**Kick-off: ionizing static eliminator bar**

Our converting and electronics customers need to discharge plastic film, circuit boards and wafer carriers that pass under a machine frame. We want an ionizing bar with air assist that hangs above the work. Plan for 3,000 a year at a middle price: cost matters, but not ahead of safety and uptime.

**Fit**
- It hangs between two plain bracket tongues, inner faces 1,080 mm apart, each adjustable by 5 mm. One M4 screw per end holds it, and it is aimed about that axis. Each tongue is 10 mm wide and ends in a half round about the screw's axis.
- Hanging upright, it has a space 40 mm deep and 80 mm high. Mass is at most 1.3 kg.
- The air tube (8 mm outside) arrives at one end, the cable (RJ45, IEC 60603-7) at the other. The cable carries 24 V DC, earth, a stop input, an alarm and RS-485. No high voltage may leave the bar.

**Performance**
- The work is up to 800 mm wide and 50 to 2,000 mm away.
- At 300 mm, a charged plate falls from 1,000 V to 100 V within 1 s and settles within 50 V of zero.
- Pulse frequency is adjustable from 1 to 60 Hz, at the bar or by infrared remote.
- Power is at most 10 W.
- Clean dry air or nitrogen is supplied at up to 0.5 MPa; the host regulates it. The emitters at both ends should get the same flow.

**Safety and service**
- Touching an emitter draws at most 0.25 mA, also with one component failed short.
- Sharp points sit behind a guard.
- Structural plastics are UL 94 V-0.
- Emitters wear. An operator changes them by hand, without tools, with the bar in place, and nothing may drop onto the work.
- Surroundings are 0 to 40 °C. The outside is wiped clean.

The designer's answer:

## What the brief asks of the section

The bar must hold an air line at 0.5 MPa, a high-voltage source, a panel and replaceable emitters in 40 × 80 mm. The load cases are:

- **Air:** a 12 mm emitter seal sees π/4 × 12² × 0.5 = 57 N. A 16.5 mm duct end sees 107 N.
- **Weight:** about 11 N, shared by two M4 screws.
- **Touch:** an earthed hand on one needle at full voltage.
- **Heat:** about 8 W with no vents.

## Main choices

| Question | Chosen | Alternative and why it loses |
|---|---|---|
| Polarity | Every needle gives both, in turn | Separate positive and negative needles repeat a polarity only every 120 mm at this pitch, which leaves stripes on film 50 mm away |
| Pitch | 60 mm | At 90 mm, the point midway between needles is 70 mm from a tip when the work is 50 mm from the bar; at 60 mm it is 61 mm |
| Air line | Separate round duct | The housing as pressure vessel: a flat 23 mm flank, 2 mm thick, sees 0.5 × 23² / (2 × 2²) = 33 MPa, too much for ABS under lasting load |
| Housing | ABS extrusion | Aluminium of the same 3.2 cm² section adds about 0.5 kg and breaks the mass limit |
| Emitter lock | Quarter-turn bayonet | A thread needs several turns, sixteen times over, and has no stop at a fixed angle |

Fourteen nozzles at 60 mm span 780 mm and stop short of an 800 mm web. Sixteen span 900 mm and overlap each edge by 50 mm.

## Stacking everything on the duct

The duct is the chassis. It is a 21 mm pipe with a 15.5 mm bore and an open trough on its back. The high-voltage bus lies in the trough under resin, the generator stands on its rims, and the two circuit boards are screwed to posts across it.

Hoop stress at the reamed ends is 0.5 × 8.25 / 2.25 = 1.8 MPa. In the full wall it is 1.4 MPa. A socket's 16 mm hole is wider than the bore, so there the cemented socket must carry the load of the missing wall; only a pressure test can prove that.

Beside a socket, about 23 mm² stays open for air. All outlets together are about 16 × 0.24 = 3.8 mm², so the duct has six times their area and both ends should be fed alike.

The chassis slides into the housing on ridges. Each cap is screwed to a block cemented into the duct's end, so the duct ties the caps together. From 20 to 40 °C the ABS housing grows about 0.3 mm more than the duct's PC blend and presses on each cap with about 85 N, or 43 N a screw; at 0 °C the joints open by as much.

## A nozzle that comes out by hand but does not fall

Each nozzle carries its needle and O-ring. The ring has 1.5 mm cord in a 1.2 mm gap, a squeeze of 20%. Two lugs rest on 1.5 mm ledges in the socket and bear 57 N on 10.9 mm², or 5.2 MPa.

Two sprung leaves beside the stem hold the locked position. Their pads measure 9.4 mm across and the socket's throat 8.9 mm, so an unlocked nozzle catches about 5 mm down until it is pulled through.

The needle tip lies 3.5 mm behind the rim of a slotted guard bowl. The slots let room air in and give the fingers a grip. A 6.1 mm deep moat round the nozzle's nose adds 12 mm to the surface path from needle to ground strip.

The moat is 9.2 mm across and is moulded through the bowl's opening, which must therefore be wider. It measures 13.5 mm, and a 12 mm test finger would reach the point. So a ring is glued against a ledge in the rim and narrows it to 7 mm. The finger's round tip, of 4 mm radius, then enters by 4 − √(4² − 3.5²) = 2.1 mm and stops 1.4 mm short of the needle.

Above each needle, a sprung plunger makes contact. The spring's rate is about 0.9 N/mm and it is compressed by 1.8 mm, which gives 1.6 N.

## High voltage that a hand may touch

The generator has one oscillator, transformer and three-stage ladder for each polarity. A transformer gives about 1.7 kV peak, and the ladder multiplies it by up to six: 10 kV unloaded. I estimate 8.6 kV under load and, with 23 µA through each needle's 60 MΩ, 7.2 kV at the needles.

Everything stands in one row on a board 17.6 mm wide, potted in a case 22 mm wide. The case clears the crown by about 0.9 mm.

Each needle has five 12 MΩ chips in series, rated 3 kV each. At the unloaded 10 kV a touch draws 10 / 60 = 0.17 mA. With one chip shorted it draws 10 / 48 = 0.21 mA, at 2.5 kV a chip. Four chips, one of them shorted, would pass 10 / 36 = 0.28 mA, at 3.3 kV a chip: too much for the hand and for the chips. A single resistor would lose all protection when it failed. At least 2.2 mm of resin covers the chips.

A stainless strip under the housing is the counter-electrode. From 20 to 0 °C the housing shrinks 1.5 mm more than the strip, so the strip is trapped at its tab and has 2.4 mm of play at the other end.

## Materials and processes at 3,000 bars a year

Sixteen nozzles and sockets a bar make 48,000 of each a year, which pays for moulds with slides.

| Pieces | Material | Process and what it asks |
|---|---|---|
| Housing | ABS V0 | Extruded, then routed: even walls, one hollow |
| Duct | PC V0 (PC/ABS blend) | Extruded and routed like the housing; chosen for the generator's heat |
| Caps, end blocks, sockets | ABS V0 | Injection moulded: draft, cored bosses; blocks and sockets cement to the duct |
| Posts | PC V0 (PC/ABS blend) | Injection moulded: draft; cement to the duct |
| Nozzles | PC V0 (PC/PBT blend) | Injection moulded, two slides; tough leaves, bears alcohol |
| Guard rings | PC V0 (PC/PBT blend) | Injection moulded; glued into the nozzles |
| Generator case | PC V0 | Injection moulded, open top for the pour |
| Bobbins | PBT-GF30 V0 | Moulded round their pins |
| Needles | Tungsten | Cut and ground |
| Plungers, contact pins, bobbin pins | Brass C260, plated | Cold headed: one head each |
| Output pin; bus links | Brass C260; copper | Bent wire, tinned |
| Port insert | Brass C360, nickel plated | Turned |
| Contact springs | Stainless steel 304 | Coiled |
| Ground strip | Stainless steel 304 | Laser cut, one bend |
| Boards, bus strips | FR4 | Etched and populated |
| Windings | Enamelled copper | Wound and varnished |
| Potting | Polyurethane in the trough, epoxy in the generator | Poured under vacuum |
| Keys | Silicone | Moulded, with a 0.5 mm web as return spring |
| Window, overlay | PC, polyester film | Die-cut |

Bought parts include the push-in fitting, O-rings, ferrite cores, M4 inserts, switches, LED digits and screws.

## Order of assembly

1. Cement sockets and end blocks into the duct; screw in the fitting.
2. Drop in plungers and springs, press in and seal the contact pins, and leak-test.
3. Solder on bus strips and links, cement the posts, pour the trough.
4. Build and pot the generator; screw it and both boards to the posts.
5. Slide the chassis into the housing, then the ground strip; screw on the caps.
6. Fit window, keys and overlay.
7. Glue the guard rings into the nozzles and twist these in; test insulation, balance and decay.

## Check against the brief

| Target | Verdict |
|---|---|
| 1,080 mm between brackets | Met at 20 °C: the bar is 1,080 mm long and the brackets adjust by 5 mm. ±20 °C changes the length by about 2 mm; whether the tightened brackets give that much is to be asked of the buyer |
| 40 × 80 mm | Met hanging upright: 32 × 72.3 mm over keys, caps and bowls |
| 1.3 kg | Estimated 1.1 kg; to be weighed |
| M4, 8 mm tube, RJ45 | Met; both connections stay clear of the tongues, the jack's opening by only 1 mm. Signals to be tested, and whether the M4 inserts, pressed into ABS, hold the bar at its aim |
| No high voltage leaves the bar | Generator and bus lie inside; insulation to be tested |
| 800 mm of work | Met in width: the row is 900 mm. Effect from 50 to 2,000 mm to be tested |
| Decay and balance | To be tested with a charged plate |
| 1 to 60 Hz, set at the bar or by remote | To be tested; I expect the voltage swing to fall above 30 Hz, so the ladders' capacitors and bleeders must be worked out for 60 Hz |
| 10 W | Estimated 8 W; to be tested |
| 0.5 MPa, even flow | Not shown: the air stresses the plain pipe's wall to 1.4 MPa, and its creep under the hot generator is to be worked out; the joints at the sockets, leaks and flow to be tested |
| 0.25 mA touch | Met by calculation for a shorted chip, to be tested: at the unloaded 10 kV, 10 / 60 = 0.17 mA, or 10 / 48 = 0.21 mA with one chip shorted. The voltage is an estimate; with a chip shorted, the limit is reached at 12 kV. How far a short in the generator or its drive raises the voltage is to be worked out |
| Guarded points | Met by calculation: the point lies 3.5 mm behind the rim, and a test finger enters the 7 mm ring by 2.1 mm. To be tested, as is the ion output that the ring may cost |
| V-0 structure | Specified for housing, caps, end blocks, duct, posts, sockets, nozzles, guard rings, case and bobbins; the ratings must be confirmed for the thinnest walls, such as the housing's 1 mm lips; grades of window and resins to be confirmed |
| Change by hand, nothing drops | Not met with the air on; to be tested with gloves. Only glue keeps the guard rings from dropping, so its hold is to be tested too |
| 0 to 40 °C, wiped outside | To be tested; under the generator, duct and posts see an estimated 89 °C, and their blend keeps its shape to 100 °C only at 0.45 MPa |
| Middle price | Not costed; parts, moulds and labour are to be added up for 3,000 a year |

Weak spots, none of which I accept:

- The generator is the least proven part, and its voltages are estimates, to be measured with and without load before release.
- Its case may reach 89 °C in 40 °C air, which is why it is PC and not ABS. Rims and posts of ABS, which softens at about 80 °C, could not carry it, so duct and posts are of a V-0 PC/ABS blend, of a grade that keeps its shape to 100 °C at 0.45 MPa. The generator weighs about 2 N, which even on a single post is 2 / (2.4 × 12) = 0.07 MPa. But the air puts 1.4 MPa on the pipe's wall, three times the 0.45 MPa: the wall's temperature must be worked out, and if the blend creeps at it, the duct needs a more heat-resistant grade. The 11 °C in hand are few: the blend's hold under load at 89 °C and its cemented joints are both to be tested. The housing, 0.9 mm from the case, and the five sockets under it are still of ABS and must stay below 80 °C, which is to be measured; if they don't, they too must change to a material that bears more heat.
- The bar has no air valve. The leaf catch holds a nozzle's weight, not its air pressure, so the air must be off before a nozzle is turned. A second, rigid stop must hold a nozzle turned too soon against the 57 N, with its O-ring clear so that the air blows off, and free it only once the push is gone; its shape and height are to be worked out. The model below does not have this stop, and its release waits for it.

design.py (build123d, millimetres) builds the pieces and their assembly, and ends with product, the parts list, where each made piece names the folder of its shop programs. Its other words: bodies: what moves as one, the first standing still; joins: how the copies of a body hold; joints: a tree, each at 0 in the pose drawn; after: joints that move first; holds_by: the pair that keeps a setting, or hand, or load; stops: copies that meet at the end of a range; followers: pushed along until they touch; springs: their two ends; cables: drawn only; order: each copy with the way it comes from, and how far; show: about six seconds of the product at work; stands: false if it is held, hung or bolted down; mounted: what a wall, door or bench holds; comes_out: pulls right out; bends: pressed aside as the other moves; in_place: wound, tied or threaded where it sits; limbs: a latch, tab or flap that bends as part of its piece; yearly: how many are made in a year; spec: the ratings, loads, sizes and flows of such a product; turn: leaves its place by turning; harnesses: wires and cables with their ends, holds and runs, cut to length. Part 1 of 2:

FILE: design.py
"""Ionizing air bar, 24 V, with sixteen quarter-turn emitter nozzles."""
from math import radians, tan

from build123d import *


# Bar; heights count from the rims of the nozzles' guard bowls
LENGTH, WIDTH, TOP, WALL = 1080, 30, 72, 2
NOZZLES, PITCH = 16, 60
NOZZLE_X = [PITCH * (i - (NOZZLES - 1) / 2) for i in range(NOZZLES)]
DRAFT, BORE_DRAFT, PLAY, BOND = 1, 0.6, 0.3, 0.05
UP = (Align.CENTER, Align.CENTER, Align.MIN)

# Housing
BOTTOM, FOOT_WIDTH, FOOT_R, WAIST_Z = 11, 27, 2, 34
CROWN_Z = TOP - WIDTH / 2
GROOVE_Z, GROOVE_WIDTH, GROOVE_DEPTH = 56.7, 1.4, 0.7
FLOOR_Z = 14.4
RIB, RIB_GAP, RIDGE, RIDGE_Z, RIDGE_SPAN = 1.5, 22, 2, 28, 24  # guide of the duct
LIP, LIP_GAP, STRIP_SLOT = 1, 16, 1  # slot of the ground strip; its lips cover the strip beside the nozzles
TAB_SLOT_WIDTH, TAB_SLOT_DEPTH = 5, 3.3  # with the jack cap it traps the tab end of the strip

# End caps
CAP_SHORT, CAP_LONG, CAP_BOTTOM, CAP_PROUD, CAP_EDGE_R = 15, 28, 10, 0.5, 1.5
STEP_LOW_Z, STEP_HIGH_Z, STEP_R = 34, 41, 5
STEP_X, END_X = LENGTH / 2 - CAP_LONG, LENGTH / 2 - CAP_SHORT
AIR_Z, AIR_HOLE_D, AIR_MOUTH_D = 24, 14.6, 15.6
MOUNT_Z, BLOCK_SCREWS = 64, [(-7.5, 34.5), (7.5, 34.5)]
COUNTERBORE_D = 5.2
MOUNT_THREAD, MOUNT_D, MOUNT_LENGTH, MOUNT_BOSS_D = 4, 5, 8, 9  # ISO 261 M4 in each cap: the bar hangs and is aimed on this axis
CAP_FLOOR_Z, CAP_BOSS_D, CAP_CLEAR_D, CAP_PILOT_D, SCREW_BOSS_D = 12.2, 7.6, 2.9, 2, 6.4
NIB, NIB_REACH, NIB_WIDTH, NIB_PLAY, NIB_LOW_Z = 1, 3, 3, 0.15, 17  # ribs that centre a cap in the housing

# Panel
PANEL_X, PANEL_Z, PANEL_LENGTH, PANEL_HEIGHT, FILM = -363, 45, 294, 21, 0.25
KEY_PITCH, KEY_D, KEY_PROUD = 17, 9.5, 1.5
KEY_X = [-496 + KEY_PITCH * i for i in range(4)]
DIGITS_X, DIGITS_SIZE = -420.5, (25, 12.5)
LAMP_X, LAMP_PITCH, LAMP_D = -398, 6, 3
KEY_RIM_D, KEY_RIM, KEY_WEB, KEY_STEM_D, KEY_SEAT_D, KEY_HOLE_D = 15, 1, 0.5, 5, 15.4, 13
KEY_GAP = 0.5  # keeps the switch open wherever the chassis lies in its guide
PANE_X, PANE_SIZE, PANE, PANE_R, PANE_LEDGE = -414.5, (43, 19), 1, 2.5, 1.8

# Air duct: a round pipe with the bus trough on its back
DUCT_LEFT, DUCT_RIGHT, DUCT_Z, DUCT_D, DUCT_BORE = -505, 507, 25.5, 21, 15.5
TROUGH_FRONT, TROUGH_BACK, TROUGH_WALL, RIM_Z, POTTING_Z = 6.5, 10.5, 1.5, 43.5, 41.5
DUCT_LENGTH, DUCT_X = DUCT_RIGHT - DUCT_LEFT, (DUCT_LEFT + DUCT_RIGHT) / 2
DUCT_BOTTOM, DUCT_TOP = DUCT_Z - DUCT_D / 2, DUCT_Z + DUCT_D / 2
TROUGH_WIDTH, TROUGH_Y = TROUGH_FRONT + TROUGH_BACK, (TROUGH_BACK - TROUGH_FRONT) / 2
TROUGH_ROOM = TROUGH_WIDTH - 2 * TROUGH_WALL
END_SEAT_D, END_SEAT_DEPTH, BLOCK_LENGTH, SPIGOT, INLET_BORE = 16.5, 11, 12, 10, 8  # reamed seats of the end blocks
PORT_D, PORT_PITCH = 9.73, 0.907  # ISO 228 G1/8
PORT_BOSS_D, PORT_LIP = 19, 1.5  # the fitting seals on this lip of the block, so the insert lies wholly inside the seal
INSERT_D, INSERT_LENGTH, INSERT_GROOVE_D, INSERT_GROOVE = 12.5, 8.5, 11.5, 2
INLET_X, BLIND_X = DUCT_RIGHT + BLOCK_LENGTH, DUCT_LEFT - BLOCK_LENGTH

# Nozzle and needle
BOWL_D, BOWL_RIM_D, BOWL_BORE, BOWL_ARC_R, BOWL_FLOOR, BOWL_TOP = 24, 16.5, 13.5, 20, 7.9, 9.9
GUARD_D, GUARD_BORE, GUARD = 14.3, 7, 1.2  # a ring in the bowl's rim, which a test finger's tip enters by only 2.1
SLOTS, SLOT_WIDTH, SLOT_DEPTH, SLOT_R = 6, 4, 7, 1
NOSE_D, NOSE_Z = 6.8, 6
MOAT_D, MOAT_Z = 9.2, 14  # it brings the creepage from needle to ground strip to 30 mm
NEEDLE_D, NEEDLE_LENGTH, NEEDLE_Z, NEEDLE_SHOULDER, NEEDLE_LEAD = 1.5, 23.5, 3.5, 4.3, 0.7
POINT_D, POINT_LENGTH, TIP_D = 1, 1.7, 0.1
OVAL_LONG, OVAL_GRIP, OVAL_MOUTH, OVAL_Z = 1.6, 1.42, 1.15, 8  # an oval bore grips the needle and lets cleaning air by
SHANK_TOP, STEM_D, STEM_TOP, STEM_BORE, STEM_FLOOR = 19, 8.6, 27, (5.6, 2.2), 14
SEAL_Z, SEAL_ID, SEAL_CORD, GLAND_D, GLAND_WIDTH = 17, 9.5, 1.5, 9.6, 2.1
LUG_Z, LUG_WIDTH, LUG_HEIGHT, LEAD_IN, TWIST = 20.8, 4.2, 5.4, 0.8, 90
LEAF_Y, LEAF_WIDTH = 3.1, 4.4  # two spring leaves beside the stem
CATCH_D, CATCH_HEIGHT, CATCH_FLANK, CATCH_ANGLE = 9.4, 1.2, 0.7, 65
JET_R, JET_D, JET_LENGTH, JET_FEED_D = 2, 0.3, 1, 1

# Socket and its sprung contact
SOCKET_HOLE_D, SOCKET_BORE, CAGE_D, LEDGE_Z, ROOF_Z, ROOF = 16, 12, 12, 19.3, 27.5, 1.4
SADDLE_Y, SADDLE_SIZE, SADDLE_LENGTH = 8.6, (3.2, 5.5), 6  # two cheeks lap the pipe and set the socket's height and angle
NECK_HOLE_D, BUS_Z = 7.5, 37
WELL_D, WELL_Z, CONTACT_LIFT = 3.3, 28.7, 1
PLUNGER_D, PLUNGER_HEAD = 2, 1
PIN_D, PIN_TAIL, PIN_HEAD_D, PIN_HEAD, PIN_SEAT_D, PIN_CUP = 2, 2.3, 4, 2.2, 3.92, 0.5  # knurled, pressed to a shoulder
SPRING_D, SPRING_WIRE, SPRING_FREE = 2.8, 0.3, 5.4
SHANK_D, PUSH = SOCKET_BORE - PLAY, LEDGE_Z - SHANK_TOP
PULL = STEM_TOP - DUCT_BOTTOM + 1  # the stem is then out of its socket
PLUNGER_Z, PIN_Z = WELL_Z + CONTACT_LIFT, BUS_Z - PIN_CUP
PLUNGER_NOSE = PLUNGER_Z - NEEDLE_Z - NEEDLE_LENGTH
SPRING_Z = PLUNGER_Z + PLUNGER_HEAD
SPRING_FITTED = PIN_Z - PIN_HEAD - SPRING_Z

# High-voltage bus and ground electrode
BUS_SIZE, BUS_THICKNESS, BUS_NEEDLES, BUS_FIRST_PIN = (236, 12), 1, 4, -104
BUS_PITCH = BUS_NEEDLES * PITCH
BUS_PINS = [BUS_FIRST_PIN + PITCH * i for i in range(BUS_NEEDLES)]
BUS_X = [x - BUS_FIRST_PIN for x in NOZZLE_X[::BUS_NEEDLES]]
RESISTORS_AT, RESISTOR_ROOM = [(6.7 + 7.7 * i, -1) for i in range(5)], (7.4, 3.6, 1.3)  # five of size 2512 in series to each pin
BARRIER_Y, BARRIER_SIZE = 4.4, (14, 1.2)  # a slot between each pin and the bus, which the resin fills
LINK_SPAN, LINK_Y, LINK_D, LINK_R, LINK_LEG, WIRE_HOLE_D, HV_LEAD_D = 12, 4, 0.6, 0.8, 1.4, 0.9, 3
LINK_AT = (BUS_PITCH - LINK_SPAN) / 2
STRIP_WIDTH, STRIP, STRIP_WINDOW, STRIP_NOSE, STRIP_R, NOZZLE_HOLE_D = 23, 0.5, (46, 18), 8, 1.5, 15
STRIP_END_PLAY = 2.4  # from 20 to 0 C the housing shrinks 1.5 more than the strip
STRIP_LEFT, STRIP_RIGHT = PLAY / 2 - STEP_X, STEP_X - STRIP_END_PLAY
TAB_X, TAB_WIDTH, TAB_HEIGHT, TAB_R, TAB_RELIEF = -509, 2.8, 11, 0.6, 1  # IEC 61210 tab 2.8 x 0.5

# High-voltage generator: two oscillators, transformers and ladders on one board, potted in a case; x counts from the case's middle
CASE_X, CASE_SIZE, CASE_TOP, CASE_WALL, CASE_R, RESIN_Z = -147, (300, 22), 62, 1.5, 2.3, 61
EAR_SPAN, EAR_REACH, EAR_HEIGHT = 314, 3.5, 8
CASE_POST_X = [CASE_X - EAR_SPAN / 2, CASE_X + EAR_SPAN / 2]
RESTS, REST_PITCH, REST_SIZE = 5, 60, (1.1, 2.8)  # pairs of ribs under the board
OUTPUT_X, OUTPUT_Z, OUTPUT_R, OUTPUT_TIP = 144, 57.3, 3, 157
SHROUD_BORE, SHROUD_LENGTH = 6, 22  # the output pin lies deep in this tube
GENERATOR_LEFT, GENERATOR_RIGHT, GENERATOR_WIDTH, GENERATOR_BOARD, GENERATOR_Z = -137, 147, 17.6, 1, 47.5
GENERATOR_TOP, LEAD_TAIL, SOLDER_D = GENERATOR_Z + GENERATOR_BOARD, 1.2, 2.3
FEED_X, FEED_PITCH, FEED_D = -134.5, 2, 3.8
FEED_NETS = ["+24V", "DRIVEN", "MONN", "DRIVEP", "MONP", "GND", "RETURN"]
FEED_Y = [FEED_PITCH * (3 - i) for i in range(len(FEED_NETS))]
TRANSFORMER_X = {"N": -84.5, "P": -26.5}
STAGES, LADDER_X, LADDER_Y, RUNG_PITCH, RUNG_SPAN, LADDER_GAP, COUPLING_PITCH = 3, 1, -1.4, 11, 10.16, 18, 7.5
RUNG_X = [LADDER_X + RUNG_PITCH * i + LADDER_GAP * (i >= 2 * STAGES) for i in range(4 * STAGES)]
RAIL_Y = [LADDER_Y + RUNG_SPAN / 2, LADDER_Y - RUNG_SPAN / 2]
PACKAGES = {"0603": (2.6, 1.2, 1), "1206": (4.2, 2, 1.4), "1812": (5.6, 3.6, 2), "2512": RESISTOR_ROOM, "SOT-23": (3.5, 3.2, 1.3),
            "SOD-323": (2.9, 1.6, 1.3), "DO-41": (12.6, 2.8, 3), "8040": (8.6, 8.2, 4)}  # the room that each takes
OSCILLATOR = {"tank": ("1206", -18, 1, -90), "push": ("SOT-23", -22.5, 3.5, 0), "pull": ("SOT-23", -22.5, -1.5, 0),
              "push bias": ("1206", -28, 3.5, 90), "pull bias": ("1206", -28, -1.9, -90), "choke": ("8040", -35, -1.9, 0),
              "shunt": ("0603", -18, -5.8, -90), "detector": ("SOD-323", -21.5, -5, 0),
              "hold": ("0603", -25, -5.8, -90)}  # package, x and y from its transformer, turn
GENERATOR_PARTS = {
    "bypass": ("0603", FEED_X + 4, -5, -90),
    **{f"{name} {pole}": (package, x + u, y, turn) for pole, x in TRANSFORMER_X.items() for name, (package, u, y, turn) in OSCILLATOR.items()},
    **{f"rung {i}": ("DO-41", x, LADDER_Y, -90 * (-1) ** (i + (i >= 2 * STAGES))) for i, x in enumerate(RUNG_X)},
    **{f"store {i}": ("1812", x - RUNG_PITCH / 2, RAIL_Y[i % 2], 0) for i, x in enumerate(RUNG_X)},
    **{f"bleeder {i}": ("2512", x - RUNG_PITCH / 2, LADDER_Y, 0) for i, x in enumerate(RUNG_X)},
    **{f"coupling {i}": ("1812", RUNG_X[2 * STAGES] - RUNG_PITCH / 2 - COUPLING_PITCH * (2 - i), RAIL_Y[0], 0) for i in range(2)}}

# Transformer on a pair of E 16/12/5 cores; its origin is their middle
CORE_SIZE, CORE_LEG, CORE_BACK, CORE_GAP = (12.25, 16, 4.85), 4, 2, 0.14
FORMER, FORMER_R, CHEEK, CHEEK_SIZE, CROSSOVER = (6.2, 7), 1, 0.9, (11.4, 10.8), 1.5
PRIMARY_WIDTH, FEEDBACK_WIDTH, SECTIONS, SECTION_WIDTH, COIL_BUILD, FEEDBACK_BUILD = 5, 1, 4, 2.4, 1.1, 0.35
CHEEK_X = [0, *[PRIMARY_WIDTH + CHEEK + (SECTION_WIDTH + CHEEK) * i for i in range(SECTIONS + 1)]]
CHEEK_X = [x - CHEEK_X[-1] / 2 for x in CHEEK_X]
SHELF_SIZE, SHELF_Z = (6.5, 13, 1.5), -2.9
TERMINAL_D, TERMINAL_HEAD_D, TERMINAL_HEAD, TERMINAL_HOLE_D = 0.8, 1.2, 0.3, 1
TERMINAL_X, TERMINAL_PITCH = 14.5, 2
TERMINALS = [*[(-TERMINAL_X, TERMINAL_PITCH * (2.5 - i)) for i in range(6)], (TERMINAL_X, TERMINAL_PITCH * 2.5)]
CORE_Z = GENERATOR_TOP + CHEEK_SIZE[1] / 2
TERMINAL_Z = SHELF_Z - (SHELF_SIZE[2] + TERMINAL_HEAD) / 2  # the heads are moulded into the middle of the shelves
TERMINAL_LENGTH = CORE_Z + TERMINAL_Z - GENERATOR_Z + LEAD_TAIL

# Electronics
BOARD, BOARD_HOLE_D, BOARD_PILOT_D, BOARD_END_X = 1.6, 2.7, 1.7, -350
CONTROL_SIZE, CONTROL_Y, CONTROL_Z, DISPLAY_SIZE = (187.5, 23), 5.5, 55.5, (154, 22)
CONTROL_X, DISPLAY_X = BOARD_END_X - CONTROL_SIZE[0] / 2, BOARD_END_X - DISPLAY_SIZE[0] / 2
POST_Z, POST_D, POST_FOOT, POST_NOTCH = 50, 5.2, 12, 1.2  # each foot lies in a notch of the trough's rims
BOARD_POST_X = [KEY_X[0] + KEY_PITCH * (0.5 + 3 * i) for i in range(3)]
POST_X = BOARD_POST_X + CASE_POST_X
JACK_HEIGHT, JACK_WIDTH, JACK_PEG_D, JACK_PEG_SPAN, JACK_PEG_INSET = 13.6, 15.4, 3.2, 11.43, 5.5  # for an RJ45 jack, IEC 60603-7
JACK_LAND, JACK_DROP = 20, 4  # the board is wider under the jack
SWITCH_SIDE, SWITCH_BODY, SWITCH_HEIGHT, SWITCH_BUTTON_D, SWITCH_TRAVEL = 6, 3.5, 4.3, 3.5, 0.25
DIGIT_SIZE, DIGIT_PITCH, SEGMENT = (7, 10, 3.75), 7.6, 3
DIGIT_X = [DIGITS_X + DIGIT_PITCH * i for i in (-1, 0, 1)]
BOARD_Y = TROUGH_FRONT + BOARD
TUBE_D, FITTING_HEX, FITTING_D, FITTING_HEIGHT, FITTING_THREAD = 8, 14, 13.8, 18.5, 6  # push-in for 8 mm tube, ISO 14743
COLLAR_D, COLLAR, COLLAR_TOP = 14, 1.4, 21  # the release ring lies flush with the cap's face


def lean(height, angle=DRAFT):
    return height * tan(radians(angle))


def drafted(sketch, height, angle=DRAFT):
    with BuildPart() as prism:
        with BuildSketch():
            add(sketch)
        extrude(amount=height, taper=angle)
    return prism.part


def bar_outline(grow, bottom, corner):
    """The bar's section: round crown, upright flanks, and a foot that narrows."""
    half, foot = WIDTH / 2 + grow, FOOT_WIDTH / 2 + grow
    with BuildSketch() as outline:
        with BuildLine():
            Polyline((-half, CROWN_Z), (-half, WAIST_Z), (-foot, bottom), (foot, bottom), (half, WAIST_Z), (half, CROWN_Z))
            CenterArc((0, CROWN_Z), half, 0, 180)
        make_face()
        fillet(outline.vertices().group_by(Axis.Y)[0], corner)
    return outline.sketch


def cap_side():
    """All that lies on a cap's side of the stepped joint; x = 0 at the step."""
    step, far = CAP_LONG - CAP_SHORT, 2 * TOP
    with BuildPart() as side:
        with BuildSketch(Plane.XZ) as joint:
            Polygon((0, -far), (far, -far), (far, far), (step, far), (step, STEP_HIGH_Z), (0, STEP_LOW_Z), align=None)
            fillet(joint.vertices().sort_by_distance((0, STEP_LOW_Z, 0))[0], STEP_R)
        extrude(amount=far, both=True)
    return side.part


def housing_section():
    with BuildSketch() as section:
        add(bar_outline(0, BOTTOM, FOOT_R))
        add(bar_outline(-WALL, FLOOR_Z, WALL / 2), mode=Mode.SUBTRACT)
        with Locations((0, RIDGE_Z + PLAY)):
            with GridLocations(RIB_GAP + 2 * RIB, RIDGE + RIB + 2 * PLAY, 2, 2):
                RectangleRounded(2 * RIB, RIB, 0.4)
        with Locations((-WIDTH / 2, GROOVE_Z), (WIDTH / 2, GROOVE_Z)):
            RectangleRounded(2 * GROOVE_DEPTH, GROOVE_WIDTH, 0.4, mode=Mode.SUBTRACT)
        with Locations((0, BOTTOM + LIP)):
            Rectangle(STRIP_WIDTH + 2 * PLAY, STRIP_SLOT, align=(Align.CENTER, Align.MIN), mode=Mode.SUBTRACT)
            Rectangle(LIP_GAP, LIP, align=(Align.CENTER, Align.MAX), mode=Mode.SUBTRACT)
    return section.sketch


def make_housing():
    front = Plane.XZ.offset(WIDTH / 2)
    with BuildPart() as housing:
        with BuildSketch(Plane.YZ.offset(-END_X)):
            add(housing_section())
        extrude(amount=2 * END_X)
        with PolarLocations(STEP_X, 2):
            add(cap_side(), mode=Mode.SUBTRACT)
        with BuildSketch():
            with GridLocations(PITCH, 0, NOZZLES, 1):
                Circle(NOZZLE_HOLE_D / 2)
            with Locations((-STEP_X, 0)):
                SlotOverall(2 * TAB_SLOT_DEPTH, TAB_SLOT_WIDTH)
        extrude(amount=DUCT_BOTTOM, mode=Mode.SUBTRACT)
        with BuildSketch(front):
            with Locations((PANE_X, PANEL_Z)):
                RectangleRounded(PANE_SIZE[0] + PLAY, PANE_SIZE[1] + PLAY, PANE_R)
        extrude(amount=-PANE, mode=Mode.SUBTRACT)
        with BuildSketch(front):
            with Locations((PANE_X, PANEL_Z)):
                RectangleRounded(PANE_SIZE[0] - 2 * PANE_LEDGE, PANE_SIZE[1] - 2 * PANE_LEDGE, PANE_R)
        extrude(amount=-WALL, mode=Mode.SUBTRACT)
        with Locations(front), Locations(*[(x, PANEL_Z) for x in KEY_X]):
            CounterBoreHole(KEY_HOLE_D / 2, KEY_SEAT_D / 2, KEY_RIM, WALL)
    return housing.part


def cap_nib(joint, wall):
    """A rib along a cap's wall, whose end reaches past the joint into the housing; the housing's inner face lies at y = wall."""
    floor, tip, inner, outer = CAP_LONG - WALL, joint - NIB_REACH, wall - NIB_WIDTH, wall - NIB_PLAY
    grow = lean(floor - tip, BORE_DRAFT)
    with BuildPart() as nib:
        with BuildSketch():
            Polygon((tip, inner), (floor, inner - grow), (floor, wall + 0.7), (joint + PLAY, wall + 0.7), (joint + PLAY, outer),
                    (tip + RIB, outer), (tip, outer - LEAD_IN), align=None)
        extrude(amount=NIB, both=True)
        with BuildSketch(Plane.XZ):
            Polygon((tip, -NIB / 2), (floor, -NIB / 2 - grow), (floor, NIB / 2 + grow), (tip, NIB / 2), align=None)
        extrude(amount=WIDTH, both=True, mode=Mode.INTERSECT)
    return nib.part


def cap_shell(block_x):
    """An end cap without its port; x = 0 at the step, and the screw bosses meet the duct's block at block_x."""
    floor, socket = CAP_LONG - WALL, MOUNT_LENGTH + 1
    foot = FOOT_WIDTH / 2 + (WIDTH - FOOT_WIDTH) / 2 * (NIB_LOW_Z - FLOOR_Z) / (WAIST_Z - FLOOR_Z)
    nibs = [(cap_nib(END_X - STEP_X, WIDTH / 2 - WALL), CROWN_Z, (20, 90, 160)), (cap_nib(0, foot - WALL), NIB_LOW_Z, (0, 180))]
    with BuildPart() as cap:
        with Locations(Plane.YZ):
            add(drafted(bar_outline(CAP_PROUD, CAP_BOTTOM, FOOT_R + CAP_PROUD), CAP_LONG))
            fillet(cap.faces().sort_by(Axis.X)[-1].edges(), CAP_EDGE_R)
            add(drafted(bar_outline(CAP_PROUD - WALL, CAP_FLOOR_Z, CAP_EDGE_R), floor), mode=Mode.SUBTRACT)
            fillet(cap.faces().filter_by(Axis.X).sort_by(Axis.X)[-2].edges(), 0.6)
        add(cap_side(), mode=Mode.INTERSECT)
        for side in (-1, 1):  # the housing's side line runs on over the cap
            for x in (0, CAP_LONG):
                with BuildSketch(Plane.YZ.offset(x)), Locations((side * (WIDTH / 2 + CAP_PROUD + GROOVE_DEPTH - lean(x)), GROOVE_Z)):
                    Rectangle(4 * GROOVE_DEPTH - 2 * PLAY, GROOVE_WIDTH - 2 * lean(CAP_LONG - x, BORE_DRAFT))
            loft(mode=Mode.SUBTRACT)
        for nib, z, angles in nibs:
            with Locations(*[Location((0, 0, z), (angle, 0, 0)) for angle in angles]):
                add(nib)
        with Locations(Plane.YZ.offset(block_x)), Locations(*BLOCK_SCREWS):
            Cone(CAP_BOSS_D / 2, CAP_BOSS_D / 2 + lean(floor - block_x), floor - block_x, align=UP)
        with Locations(Plane.YZ.offset(block_x + WALL)), Locations(*BLOCK_SCREWS):
            Cone(COUNTERBORE_D / 2, COUNTERBORE_D / 2 + lean(floor, BORE_DRAFT), floor, align=UP, mode=Mode.SUBTRACT)
            Hole(CAP_CLEAR_D / 2, WALL)
        with Locations(Plane.YZ.offset(floor - socket)), Locations((0, MOUNT_Z)):
            Cone(MOUNT_BOSS_D / 2, MOUNT_BOSS_D / 2 + lean(socket), socket, align=UP)
        with Locations(Plane.YZ.offset(CAP_LONG - socket)), Locations((0, MOUNT_Z)):
            taper = lean(socket / 2, BORE_DRAFT)
            Cone(MOUNT_D / 2 - taper, MOUNT_D / 2 + taper, socket, align=UP, mode=Mode.SUBTRACT)
    return cap.part


def make_inlet_cap():
    with BuildPart() as cap:
        add(cap_shell(INLET_X - STEP_X))
        with Locations(Plane.YZ.offset(CAP_LONG)), Locations((0, AIR_Z)):
            CounterSinkHole(AIR_HOLE_D / 2, AIR_MOUTH_D / 2, WALL, counter_sink_angle=90)
    return cap.part


def make_jack_cap():
    with BuildPart() as cap:
        add(cap_shell(-BLIND_X - STEP_X))
        with BuildSketch(Plane.YZ.offset(CAP_LONG)):
            with Locations((JACK_HEIGHT / 2 - CONTROL_Y, POST_Z)):
                RectangleRounded(JACK_HEIGHT + 2 * PLAY, JACK_WIDTH + 2 * PLAY, 0.5)
        extrude(amount=-WALL, mode=Mode.SUBTRACT)
    return cap.part


def duct_outline(side=1):
    with BuildSketch() as outline:
        with Locations((0, DUCT_Z)):
            Circle(DUCT_D / 2)
            Rectangle(2 * TROUGH_FRONT, RIM_Z - DUCT_Z, align=(Align.CENTER, Align.MIN))
        with Locations((side * TROUGH_Y, RIM_Z)):
            Rectangle(TROUGH_WIDTH, RIM_Z - DUCT_TOP + TROUGH_WALL, align=(Align.CENTER, Align.MAX))
    return outline.sketch


def duct_section():
    with BuildSketch() as section:
        add(duct_outline())
        with Locations((0, RIDGE_Z)):
            RectangleRounded(RIDGE_SPAN, RIDGE, 0.4)
        with Locations((0, DUCT_Z)):
            Circle(DUCT_BORE / 2, mode=Mode.SUBTRACT)
        with Locations((TROUGH_Y, RIM_Z)):
            Rectangle(TROUGH_ROOM, 2 * (RIM_Z - DUCT_TOP), mode=Mode.SUBTRACT)
    return section.sketch


def make_duct():
    with BuildPart() as duct:
        with BuildSketch(Plane.YZ.offset(DUCT_LEFT)):
            add(duct_section())
        extrude(amount=DUCT_LENGTH)
        with GridLocations(PITCH, 0, NOZZLES, 1):
            Cylinder(SOCKET_HOLE_D / 2, DUCT_Z, align=UP, mode=Mode.SUBTRACT)
            Cylinder(NECK_HOLE_D / 2, RIM_Z, align=UP, mode=Mode.SUBTRACT)
        with Locations(*[(x, TROUGH_Y, RIM_Z) for x in POST_X]):
            Box(POST_FOOT + BOND, TROUGH_WIDTH, 2 * POST_NOTCH, mode=Mode.SUBTRACT)
        with Locations(*[facing_end(x, 0, DUCT_Z) for x in (DUCT_LEFT, DUCT_RIGHT)]):
            Hole(END_SEAT_D / 2, END_SEAT_DEPTH)
    return duct.part


def end_block(side):
    """Closes duct and trough, and takes a cap's two screws; x = 0 at the duct's end."""
    root, high = END_SEAT_D / 2 - 0.02, BLOCK_LENGTH - WALL
    with BuildPart() as block:
        with BuildSketch(Plane.YZ):
            add(duct_outline(side))
            with Locations(*BLOCK_SCREWS):
                Circle(CAP_BOSS_D / 2)
        extrude(amount=WALL)
        with BuildSketch(Plane.XY.offset(DUCT_Z)):
            tip = root - lean(SPIGOT, BORE_DRAFT)
            Polygon((0, root), (LEAD_IN - SPIGOT, tip), (-SPIGOT, tip - PLAY), (-SPIGOT, root - WALL + lean(SPIGOT)), (0, root - WALL), align=None)
        revolve(axis=Axis((0, 0, DUCT_Z), (1, 0, 0)))
        with Locations(Plane.YZ.offset(WALL)), Locations(*BLOCK_SCREWS):
            Cone(SCREW_BOSS_D / 2 + lean(high), SCREW_BOSS_D / 2, high, align=UP)
            Cone(CAP_PILOT_D / 2 - lean(high, BORE_DRAFT), CAP_PILOT_D / 2, high, align=UP, mode=Mode.SUBTRACT)
    return block.part


def make_blind_block():
    with BuildPart() as block:
        add(end_block(-1))
        roots = block.edges().filter_by(GeomType.CIRCLE).filter_by(lambda edge: edge.is_closed).filter_by_position(Axis.X, -BOND, BOND)
        fillet(roots.sort_by(SortBy.RADIUS)[0], WALL / 2)
    return block.part


def make_inlet_block():
    insert, high = make_port_insert(), BLOCK_LENGTH - WALL
    with BuildPart() as block:
        add(end_block(1))
        with BuildSketch(Plane.YZ.offset(WALL)):  # webs from the port to the screw bosses
            for y, z in BLOCK_SCREWS:
                with Locations((0.72 * y, AIR_Z + 0.72 * (z - AIR_Z))):
                    Circle(2.5)
        extrude(amount=high, taper=DRAFT)
        with Locations(Plane.YZ.offset(WALL)), Locations((0, DUCT_BOTTOM + PORT_BOSS_D / 2 + 2 * BOND)):
            Cone(PORT_BOSS_D / 2, PORT_BOSS_D / 2 - lean(high), high, align=UP)
        with Locations(Plane.YZ.offset(BLOCK_LENGTH)), Locations((0, AIR_Z)):
            CounterBoreHole(INLET_BORE / 2, (PORT_D + PLAY) / 2, PORT_LIP + INSERT_LENGTH, BLOCK_LENGTH)
            with Locations((0, 0, -PORT_LIP)):
                add(insert, mode=Mode.SUBTRACT)
    return block.part


def make_port_insert():
    """Knurled and grooved, with a G1/8 thread through; z = 0 at the outer end."""
    with BuildPart() as insert:
        with BuildSketch(Plane.XZ):
            with Locations((PORT_D / 2, -INSERT_LENGTH)):
                Rectangle((INSERT_D - PORT_D) / 2, INSERT_LENGTH, align=Align.MIN)
            with Locations((INSERT_D / 2, -INSERT_LENGTH / 2)):
                Rectangle(INSERT_D - INSERT_GROOVE_D, INSERT_GROOVE, mode=Mode.SUBTRACT)
        revolve(axis=Axis.Z)
    return insert.part


def make_mount_insert():
    with BuildPart() as insert:
        with BuildSketch():
            Circle(MOUNT_D / 2)
            Circle(MOUNT_THREAD / 2, mode=Mode.SUBTRACT)
        extrude(amount=-MOUNT_LENGTH)
    return insert.part


def make_socket():
    seat, bore, cage, throat = SOCKET_HOLE_D / 2 - BOND, SOCKET_BORE / 2, CAGE_D / 2, (STEM_D + PLAY) / 2
    neck, pin, well, guide = NECK_HOLE_D / 2 - BOND, PIN_SEAT_D / 2, WELL_D / 2, (PLUNGER_D + PLAY) / 2
    outside = [(seat, DUCT_BOTTOM), (seat, DUCT_Z - PLAY - LEAD_IN), (seat - 0.5, DUCT_Z - PLAY), (cage, DUCT_Z), (cage, WELL_Z),
               (neck, ROOF_Z + ROOF), (neck, DUCT_TOP), (neck - 0.5, BUS_Z)]
    contact = [(pin + PIN_CUP, BUS_Z), (pin, PIN_Z), (pin, PIN_Z - PIN_HEAD), (well, PIN_Z - PIN_HEAD), (well - 0.05, WELL_Z),
               (guide, WELL_Z), (guide, ROOF_Z)]
    mouth = [(throat - 0.05, ROOF_Z), (throat, LUG_Z), (throat, LEDGE_Z + 0.4), (throat + 0.5, LEDGE_Z), (bore - 0.05, LEDGE_Z),
             (bore, SEAL_Z + SEAL_CORD), (bore + 0.03, SEAL_Z - GLAND_WIDTH / 2), (bore + LEAD_IN, DUCT_BOTTOM)]
    with BuildPart() as socket:
        with BuildSketch(Plane.XZ):
            Polygon(*outside, *contact, *mouth, align=None)
        revolve(axis=Axis.Z)
        with BuildSketch(Plane.YZ):  # saddle
            with Locations((-SADDLE_Y, DUCT_BOTTOM), (SADDLE_Y, DUCT_BOTTOM)):
                Rectangle(*SADDLE_SIZE, align=(Align.CENTER, Align.MIN))
            with Locations((0, DUCT_Z)):
                Circle(DUCT_D / 2 + BOND, mode=Mode.SUBTRACT)
        extrude(amount=SADDLE_LENGTH / 2, both=True)
        with BuildSketch(Plane.XY.offset(LUG_Z)):  # windows between two pillars: the lugs swing in them and the air enters
            with PolarLocations(-LUG_WIDTH / 2 ** 0.5, 2):
                Rectangle(SOCKET_HOLE_D, SOCKET_HOLE_D, rotation=-TWIST / 2, align=Align.MIN)
        extrude(amount=ROOF_Z - LUG_Z, mode=Mode.SUBTRACT)
        with BuildSketch(Plane.XY.offset(LEDGE_Z).rotated((0, 0, -TWIST / 2))):  # entry slots for the lugs; the catches have none
            Rectangle(SOCKET_BORE, LUG_WIDTH + 2 * PLAY)
            Circle(bore - 0.05, mode=Mode.INTERSECT)
        extrude(amount=LUG_Z - LEDGE_Z, mode=Mode.SUBTRACT)
    return socket.part


def bayonet_lugs():
    with BuildPart() as lugs:
        Cylinder(SHANK_D / 2 - 0.1, LUG_HEIGHT, align=UP)
        Box(SHANK_D, LUG_WIDTH, LUG_HEIGHT, align=UP, mode=Mode.INTERSECT)
        chamfer(lugs.edges().group_by(Axis.Z)[-1], LEAD_IN)
    return lugs.part


def leaf_catches():
    """A pad on each leaf, ramped on all sides: it clicks past the socket's pillars, and through its throat."""
    stem, crest, leaf, foot = STEM_D / 2, CATCH_D / 2, LEAF_WIDTH / 2, STEM_TOP - CATCH_HEIGHT
    with BuildPart() as catches:
        with BuildSketch(Plane.XZ):
            Polygon((LEAF_Y, foot), (stem - BOND, foot), (crest, foot + LEAD_IN), (stem, STEM_TOP), (LEAF_Y, STEM_TOP), align=None)
        revolve(axis=Axis.Z)
        with BuildSketch(), PolarLocations(0, 2), Locations((0, stem - CATCH_FLANK)):
            Trapezoid(2 * leaf, 2 * CATCH_FLANK, CATCH_ANGLE, align=(Align.CENTER, Align.MIN))
        extrude(amount=STEM_TOP, mode=Mode.INTERSECT)
    return catches.part


def bowl_slot():
    """The jets draw room air in through the slots, and the fingers grip them."""
    with BuildPart() as slot:
        with BuildSketch(Plane.YZ) as outline:
            Trapezoid(SLOT_WIDTH, SLOT_DEPTH, 90 - DRAFT, align=(Align.CENTER, Align.MIN))
            fillet(outline.vertices().group_by(Axis.Y)[-1], SLOT_R)
        extrude(amount=BOWL_D / 2)
    return slot.part


def make_nozzle():
    shank, stem, gland, nose, moat = SHANK_D / 2, STEM_D / 2, GLAND_D / 2, NOSE_D / 2, MOAT_D / 2
    low, high, leaf = SEAL_Z - GLAND_WIDTH / 2, SEAL_Z + GLAND_WIDTH / 2, LEAF_WIDTH / 2
    lugs, catches, slot = bayonet_lugs(), leaf_catches(), bowl_slot()
    with BuildPart() as nozzle:
        with BuildSketch(Plane.XZ):  # guard bowl
            with BuildLine():
                Polyline((BOWL_D / 2, BOWL_TOP), (nose, BOWL_TOP + PLAY), (nose, BOWL_FLOOR),
                         (BOWL_BORE / 2 - lean(BOWL_FLOOR), BOWL_FLOOR), (BOWL_BORE / 2, GUARD), (GUARD_D / 2, GUARD),
                         (GUARD_D / 2 + lean(GUARD), 0), (BOWL_RIM_D / 2, 0))
                RadiusArc((BOWL_RIM_D / 2, 0), (BOWL_D / 2, BOWL_TOP), -BOWL_ARC_R)
            make_face()
        revolve(axis=Axis.Z)
        with PolarLocations(0, SLOTS):
            add(slot, mode=Mode.SUBTRACT)
        with BuildSketch(Plane.XZ):
            Polygon((0, NOSE_Z), (nose - 0.3, NOSE_Z), (nose, BOWL_FLOOR), (shank, BOWL_FLOOR), (shank, low), (gland, low), (gland, high),
                    (shank, high), (shank, SHANK_TOP - 0.4), (shank - 0.4, SHANK_TOP), (stem, SHANK_TOP), (stem, STEM_TOP - 0.4),
                    (stem - 0.3, STEM_TOP), (0, STEM_TOP), align=None)
        revolve(axis=Axis.Z)
        with BuildSketch(Plane.XZ):  # moat
            Polygon((nose, BOWL_FLOOR), (moat, BOWL_FLOOR), (moat - 0.06, MOAT_Z), (nose + 0.06, MOAT_Z), align=None)
        revolve(axis=Axis.Z, mode=Mode.SUBTRACT)
        with BuildSketch(Plane.XY.offset(SHANK_TOP)):  # slits part the leaves from the stem
            Circle(shank)
            Rectangle(SHANK_D, LUG_WIDTH, mode=Mode.SUBTRACT)
            with PolarLocations(LEAF_Y, 2, start_angle=90):
                Rectangle(stem, LEAF_WIDTH, align=(Align.MIN, Align.CENTER), mode=Mode.SUBTRACT)
        extrude(amount=STEM_TOP - SHANK_TOP, mode=Mode.SUBTRACT)
        add(catches)
        with Locations((0, 0, LUG_Z)):
            add(lugs)
        with BuildSketch(Plane.XY.offset(STEM_TOP)):
            SlotOverall(*STEM_BORE)
        extrude(amount=STEM_FLOOR - STEM_TOP, taper=BORE_DRAFT, mode=Mode.SUBTRACT)
        with Locations((0, 0, STEM_FLOOR)):
            CounterSinkHole(POINT_D / 2, NEEDLE_D / 2 + 0.15, 1, counter_sink_angle=50)
            with PolarLocations(JET_R, 2):
                CounterBoreHole(JET_D / 2, JET_FEED_D / 2, STEM_FLOOR - NOSE_Z - JET_LENGTH, STEM_FLOOR)
        with BuildSketch(Plane.XY.offset(OVAL_Z)):  # it grips across the jets; its step takes the push of spring and air
            SlotOverall(OVAL_LONG, OVAL_GRIP)
        extrude(amount=STEM_FLOOR, mode=Mode.SUBTRACT)
        with BuildSketch(Plane.XY.offset(OVAL_Z)):
            SlotOverall(OVAL_LONG - BOND, OVAL_MOUTH)
        extrude(amount=NOSE_Z - OVAL_Z, mode=Mode.SUBTRACT)
    return nozzle.part


def make_guard_ring():
    """Lies against the ledge in a bowl's rim and keeps fingertips off the point; z = 0 at the rim."""
    outer, inner = GUARD_D / 2 - BOND, GUARD_BORE / 2
    with BuildPart() as ring:
        Cone(outer + lean(GUARD), outer, GUARD, align=UP)
        Cone(inner, inner - lean(GUARD), GUARD, align=UP, mode=Mode.SUBTRACT)
    return ring.part


def make_needle():
    with BuildPart() as needle:
        with BuildSketch(Plane.XZ):
            Polygon((0, 0), (TIP_D / 2, 0), (POINT_D / 2, POINT_LENGTH), (POINT_D / 2, NEEDLE_SHOULDER),
                    (NEEDLE_D / 2, NEEDLE_SHOULDER + NEEDLE_LEAD), (NEEDLE_D / 2, NEEDLE_LENGTH), (0, NEEDLE_LENGTH), align=None)
        revolve(axis=Axis.Z)
    return needle.part


def make_plunger():
    with BuildPart() as plunger:
        Cylinder((WELL_D - PLAY) / 2, PLUNGER_HEAD, align=UP)
        with Locations((0, 0, -PLUNGER_NOSE)):
            Cylinder(PLUNGER_D / 2, PLUNGER_NOSE, align=UP)
    return plunger.part


def make_contact_spring():
    with BuildPart() as spring:
        Cylinder(SPRING_D / 2, SPRING_FITTED, align=UP)
        Hole(SPRING_D / 2 - SPRING_WIRE)
    return spring.part


def make_contact_pin():
    with BuildPart() as pin:
        Cylinder(PIN_D / 2, PIN_TAIL, align=UP)
        with Locations((0, 0, -PIN_HEAD)):
            Cylinder(PIN_HEAD_D / 2, PIN_HEAD, align=UP)
    return pin.part


def corners(length, width):
    return [(u * length / 2, v * width / 2) for u, v in ((-1, -1), (1, -1), (1, 1), (-1, 1))]


def control_corners():
    (x, y), *others = corners(*CONTROL_SIZE)
    return [(x, y - JACK_DROP), (x + JACK_LAND, y - JACK_DROP), (x + JACK_LAND + JACK_DROP, y), *others]


def bare_board(outline, thickness, holes):
    with BuildPart() as board:
        with BuildSketch():
            Polygon(*outline, align=None)
            for x, y, d in holes:
                with Locations((x, y)):
                    Circle(d / 2, mode=Mode.SUBTRACT)
        extrude(amount=thickness)
    return board.part


def make_bus_strip():
    pins = [(x, -TROUGH_Y, PIN_D + PLAY) for x in BUS_PINS]
    wires = [(x, LINK_Y - TROUGH_Y, WIRE_HOLE_D) for x in (-LINK_AT, 0, LINK_AT)]
    with BuildPart() as strip:
        add(bare_board(corners(*BUS_SIZE), BUS_THICKNESS, pins + wires))
        with BuildSketch(), Locations(*[(x, BARRIER_Y - TROUGH_Y) for x in BUS_PINS]):
            SlotOverall(*BARRIER_SIZE)
        extrude(amount=BUS_THICKNESS, mode=Mode.SUBTRACT)
    return strip.part


def make_control_board():
    y = POST_Z - CONTROL_Z
    pegs = [(JACK_PEG_INSET - CONTROL_SIZE[0] / 2, y + side * JACK_PEG_SPAN / 2, JACK_PEG_D) for side in (-1, 1)]
    return bare_board(control_corners(), BOARD, pegs + [(x - CONTROL_X, y, BOARD_HOLE_D) for x in BOARD_POST_X])


def make_display_board():
    return bare_board(corners(*DISPLAY_SIZE), BOARD, [(x - DISPLAY_X, POST_Z - PANEL_Z, BOARD_HOLE_D) for x in BOARD_POST_X])


def make_bus_link():
    half, high = LINK_SPAN / 2, LINK_LEG + LINK_R
    with BuildPart() as link:
        with BuildLine(Plane.XZ):
            FilletPolyline((-half, 0), (-half, high), (half, high), (half, 0), radius=LINK_R)
        with BuildSketch():
            with Locations((-half, 0)):
                Circle(LINK_D / 2)
        sweep()
    return link.part


def make_potting():
    link = make_bus_link()
    with BuildPart() as potting:
        with Locations((DUCT_X, TROUGH_Y, DUCT_TOP)):
            Box(DUCT_LENGTH, TROUGH_ROOM, POTTING_Z - DUCT_TOP, align=UP)
        with Locations(*[(x, TROUGH_Y, BUS_Z) for x in BUS_X]):
            Box(*BUS_SIZE, BUS_THICKNESS, align=UP, mode=Mode.SUBTRACT)
        with BuildSketch(Plane.XY.offset(BUS_Z)), Locations(*[(x, BARRIER_Y) for x in NOZZLE_X]):
            SlotOverall(*BARRIER_SIZE)
        extrude(amount=BUS_THICKNESS)
        with GridLocations(PITCH, 0, NOZZLES, 1):
            Cylinder(NECK_HOLE_D / 2 - BOND, BUS_Z, align=UP, mode=Mode.SUBTRACT)
            Cylinder((PIN_D + PLAY) / 2, PIN_Z + PIN_TAIL, align=UP, mode=Mode.SUBTRACT)
            with Locations(*[(*at, BUS_Z + BUS_THICKNESS) for at in RESISTORS_AT]):
                Box(*RESISTOR_ROOM, align=UP, mode=Mode.SUBTRACT)
        with Locations(*LINK_PLACES):
            add(link, mode=Mode.SUBTRACT)
        with Locations((BUS_X[2], LINK_Y, BUS_Z + BUS_THICKNESS)):
            Cylinder(HV_LEAD_D / 2, RIM_Z - BUS_Z, align=UP, mode=Mode.SUBTRACT)
    return potting.part


def strip_outline():
    """The flat part of the ground strip, notched for its tab."""
    with BuildSketch() as outline:
        with Locations((STRIP_LEFT, 0)):
            Rectangle(STRIP_RIGHT - STRIP_LEFT, STRIP_WIDTH, align=(Align.MIN, Align.CENTER))
        fillet(outline.vertices().group_by(Axis.X)[0], STRIP_R)
        fillet(outline.vertices().group_by(Axis.X)[-1], STRIP_NOSE)
        with GridLocations(PITCH, 0, NOZZLES, 1):
            SlotOverall(*STRIP_WINDOW, mode=Mode.SUBTRACT)
        with Locations((TAB_X, 0)):
            Rectangle(TAB_HEIGHT, TAB_WIDTH, align=(Align.MAX, Align.CENTER), mode=Mode.SUBTRACT)
        with Locations((-STEP_X, 0)), GridLocations(0, TAB_WIDTH + TAB_RELIEF, 1, 2):
            SlotCenterToCenter(2 * (STEP_X + TAB_X + TAB_RELIEF), TAB_RELIEF, mode=Mode.SUBTRACT)
    return outline.sketch


def make_ground_strip():
    outer = TAB_R + STRIP
    with BuildPart() as strip:
        extrude(strip_outline(), STRIP)
        with BuildSketch(Plane.XZ):
            with Locations((TAB_X, outer)):
                Circle(outer)
                Circle(TAB_R, mode=Mode.SUBTRACT)
                Rectangle(outer, outer, align=(Align.MAX, Align.MAX), mode=Mode.INTERSECT)
            with Locations((TAB_X - outer, outer)):
                Rectangle(STRIP, TAB_HEIGHT - outer, align=(Align.MIN, Align.MIN))
        extrude(amount=TAB_WIDTH / 2, both=True)
    return strip.part


def make_post():
    """Lies in notches of the trough's rims and takes a screw from each side; z = 0 on the notches' floor."""
    high = POST_Z - RIM_Z + POST_NOTCH
    with BuildSketch() as foot, Locations((0, -BOND)):
        Rectangle(POST_FOOT, RIB, align=(Align.CENTER, Align.MIN))
    with BuildSketch() as tongue:
        Rectangle(POST_FOOT - WALL, POST_NOTCH)
    with BuildSketch() as upright, Locations((0, high)):
        Rectangle(WALL + 0.4, high - RIB / 2, align=(Align.CENTER, Align.MAX))
        Circle(POST_D / 2)
    with BuildPart() as post:
        for turn, rim, board in ((0, TROUGH_FRONT, TROUGH_FRONT), (180, TROUGH_BACK, CONTROL_Y)):
            with Locations(Plane.XZ.rotated((0, 0, turn))):
                add(drafted(foot.sketch, rim, BORE_DRAFT))
                add(drafted(tongue.sketch, rim - TROUGH_WALL - 2 * BOND, BORE_DRAFT))
                add(drafted(upright.sketch, board, BORE_DRAFT))
        with Locations(Plane.XZ), Locations((0, high)):
            Hole(BOARD_PILOT_D / 2)
    return post.part


def make_key():
    """A rubber key that a thin web returns; z = 0 at the face of its rim, under the overlay."""
    stem = WIDTH / 2 - BOARD_Y - SWITCH_HEIGHT - KEY_GAP
    with BuildPart() as key:
        Cone(KEY_D / 2, KEY_D / 2 - 0.1, KEY_PROUD, align=UP)
        fillet(key.edges().sort_by(Axis.Z)[-1], 0.5)
        with Locations((0, 0, -KEY_RIM)):
            Cylinder(KEY_RIM_D / 2, KEY_RIM, align=UP)
        with Locations((0, 0, -stem)):
            Cylinder(KEY_STEM_D / 2, stem, align=UP)
        with BuildSketch():
            Circle(KEY_HOLE_D / 2)
            Circle(KEY_D / 2, mode=Mode.SUBTRACT)
        extrude(amount=KEY_WEB - KEY_RIM, mode=Mode.SUBTRACT)
        with BuildSketch(Plane.XY.offset(-KEY_RIM)):  # cored round the stem
            Circle(KEY_D / 2 - KEY_WEB)
            Circle(KEY_STEM_D / 2, mode=Mode.SUBTRACT)
        extrude(amount=KEY_RIM, mode=Mode.SUBTRACT)
    return key.part


def make_window():
    with BuildPart() as window:
        with BuildSketch():
            RectangleRounded(*PANE_SIZE, PANE_R)
        extrude(amount=PANE)
    return window.part


def make_overlay():
    with BuildPart() as overlay:
        with BuildSketch():
            RectangleRounded(PANEL_LENGTH, PANEL_HEIGHT, 1)
            with Locations(*[(x - PANEL_X, 0) for x in KEY_X]):
                Circle(KEY_D / 2 + PLAY, mode=Mode.SUBTRACT)
            with Locations((DIGITS_X - PANEL_X, 0)):
                RectangleRounded(*DIGITS_SIZE, 1, mode=Mode.SUBTRACT)
            with Locations((LAMP_X - PANEL_X, 0)), GridLocations(0, LAMP_PITCH, 1, 3):
                Circle(LAMP_D / 2, mode=Mode.SUBTRACT)
        extrude(amount=FILM)
    return overlay.part


def case_form(inset=0):
    """The outside of the generator's case or, a wall further in, its room."""
    with BuildPart() as form:
        with BuildSketch(Plane.XY.offset(CASE_TOP)):
            RectangleRounded(*(size - 2 * inset for size in CASE_SIZE), CASE_R + 0.5 - inset)
        extrude(amount=RIM_Z + inset - CASE_TOP, taper=DRAFT)
        fillet(form.edges().group_by(Axis.Z)[0], CASE_R - inset)
    return form.part


def make_generator_case():
    outside, room = case_form(), case_form(CASE_WALL)
    root, tip = CASE_SIZE[0] / 2 - CASE_WALL / 2, CASE_SIZE[0] / 2 + SHROUD_LENGTH
    with BuildPart() as case:
        add(outside)
        with BuildSketch(Plane.XZ.offset(-CONTROL_Y - BOARD)), Locations((0, POST_Z)):  # forked ears
            RectangleRounded(EAR_SPAN + 2 * EAR_REACH, EAR_HEIGHT, 1.5)
            with GridLocations(EAR_SPAN + 2 * EAR_REACH, 0, 2, 1):
                SlotCenterToCenter(2 * (EAR_REACH + PLAY), BOARD_HOLE_D, mode=Mode.SUBTRACT)
        extrude(amount=BOARD)
        add(room, mode=Mode.SUBTRACT)
        with BuildSketch(Plane.XY.offset(RIM_Z + CASE_WALL)), GridLocations(REST_PITCH, GENERATOR_WIDTH, RESTS, 2):
            Rectangle(*REST_SIZE)
        extrude(amount=GENERATOR_Z - RIM_Z - CASE_WALL, taper=DRAFT)
        with BuildSketch(Plane.YZ.offset(root)), Locations((0, OUTPUT_Z)):  # shroud
            Circle(SHROUD_BORE / 2 + CASE_WALL)
        extrude(amount=tip - root, taper=BORE_DRAFT)
        with Locations(facing_end(CASE_SIZE[0] / 2, 0, OUTPUT_Z)):
            Cone(SHROUD_BORE / 2, SHROUD_BORE / 2 + lean(SHROUD_LENGTH, BORE_DRAFT), SHROUD_LENGTH, align=UP, mode=Mode.SUBTRACT)
            Hole(PIN_D / 2 + 2 * BOND, 2 * CASE_WALL)
    return case.part


def generator_corners():
    return [(x + (GENERATOR_LEFT + GENERATOR_RIGHT) / 2, y) for x, y in corners(GENERATOR_RIGHT - GENERATOR_LEFT, GENERATOR_WIDTH)]


def make_generator_board():
    terminals = [(x + u, y, TERMINAL_HOLE_D) for x in TRANSFORMER_X.values() for u, y in TERMINALS]
    feeds = [(FEED_X, y, WIRE_HOLE_D) for y in FEED_Y]
    return bare_board(generator_corners(), GENERATOR_BOARD, [*terminals, *feeds, (OUTPUT_X, 0, PIN_D + PLAY)])


def make_bobbin():
    end, pin = CHEEK_X[-1] + CHEEK / 2, make_bobbin_pin()
    with BuildPart() as bobbin:
        with BuildSketch(), Locations(*[(x, 0) for x in CHEEK_X]):
            Rectangle(CHEEK, CHEEK_SIZE[0])
        extrude(amount=CHEEK_SIZE[1] / 2, both=True, taper=BORE_DRAFT)
        with Locations((0, 0, -CHEEK_SIZE[1] / 2)):  # the wires cross the cheeks here, and run under the shelves to their pins
            Box(2 * end, CROSSOVER, CHEEK_SIZE[1] - FORMER[1], mode=Mode.SUBTRACT)
        with BuildSketch(Plane.YZ):
            RectangleRounded(*FORMER, FORMER_R)
        extrude(amount=CHEEK_X[-1], both=True)
        with Locations((0, 0, SHELF_Z)), PolarLocations(CHEEK_X[-1], 2):
            Box(*SHELF_SIZE, align=(Align.MIN, Align.CENTER, Align.MAX))
        with BuildSketch(Plane.XY.offset(SHELF_Z)), GridLocations(2 * CHEEK_X[-1] + CORE_BACK, 2 * CORE_LEG, 2, 2):  # the cores lie on these pads
            Rectangle(CORE_BACK, CORE_BACK)
        extrude(amount=-SHELF_Z - CORE_SIZE[2] / 2)
        with Locations(*[(*at, TERMINAL_Z) for at in TERMINALS]):
            add(pin, mode=Mode.SUBTRACT)
        with BuildSketch(Plane.YZ):
            Rectangle(CORE_LEG + 0.2, CORE_SIZE[2] + 0.2)
        extrude(amount=end, both=True, taper=-BORE_DRAFT, mode=Mode.SUBTRACT)
    return bobbin.part


def make_bobbin_pin():
    with BuildPart() as pin:
        Cylinder(TERMINAL_HEAD_D / 2, TERMINAL_HEAD, align=UP)
        with Locations((0, 0, -TERMINAL_LENGTH)):
            Cylinder(TERMINAL_D / 2, TERMINAL_LENGTH, align=UP)
    return pin.part


def winding(width, under, build):
    """The room that a coil fills round the former; x = 0 in the middle of the cheek on its left."""
    with BuildPart() as coil:
        with BuildSketch(Plane.YZ.offset(CHEEK / 2)):
            for grow, mode in ((under + build, Mode.ADD), (under, Mode.SUBTRACT)):
                RectangleRounded(*(size + 2 * grow for size in FORMER), FORMER_R + grow, mode=mode)
        extrude(amount=width)
    return coil.part


def make_primary_winding():
    return winding(PRIMARY_WIDTH, 0, COIL_BUILD)


def make_feedback_winding():
    return winding(FEEDBACK_WIDTH, COIL_BUILD, FEEDBACK_BUILD)


def make_secondary_winding():
    return winding(SECTION_WIDTH, 0, COIL_BUILD)


def make_ferrite_core():
    length, width, height = CORE_SIZE
    with BuildPart() as core:
        with BuildSketch():
            Rectangle(length, width, align=(Align.MIN, Align.CENTER))
            Rectangle(2 * (length - CORE_BACK), width - 2 * CORE_BACK, mode=Mode.SUBTRACT)
            with Locations((length, 0)):
                Rectangle(length - CORE_GAP / 2, CORE_LEG, align=(Align.MAX, Align.CENTER))
        extrude(amount=height / 2, both=True)
    return core.part

def make_output_pin():
    """x = 0 on the leg that is soldered into the board."""
    foot = GENERATOR_Z - LEAD_TAIL
    with BuildPart() as pin:
        with BuildLine(Plane.XZ):
            FilletPolyline((0, foot), (0, OUTPUT_Z), (OUTPUT_TIP - OUTPUT_X, OUTPUT_Z), radius=OUTPUT_R)
        with BuildSketch(Plane.XY.offset(foot)):
            Circle(PIN_D / 2)
        sweep()
        chamfer(pin.faces().filter_by(GeomType.PLANE).edges(), PLAY)
    return pin.part
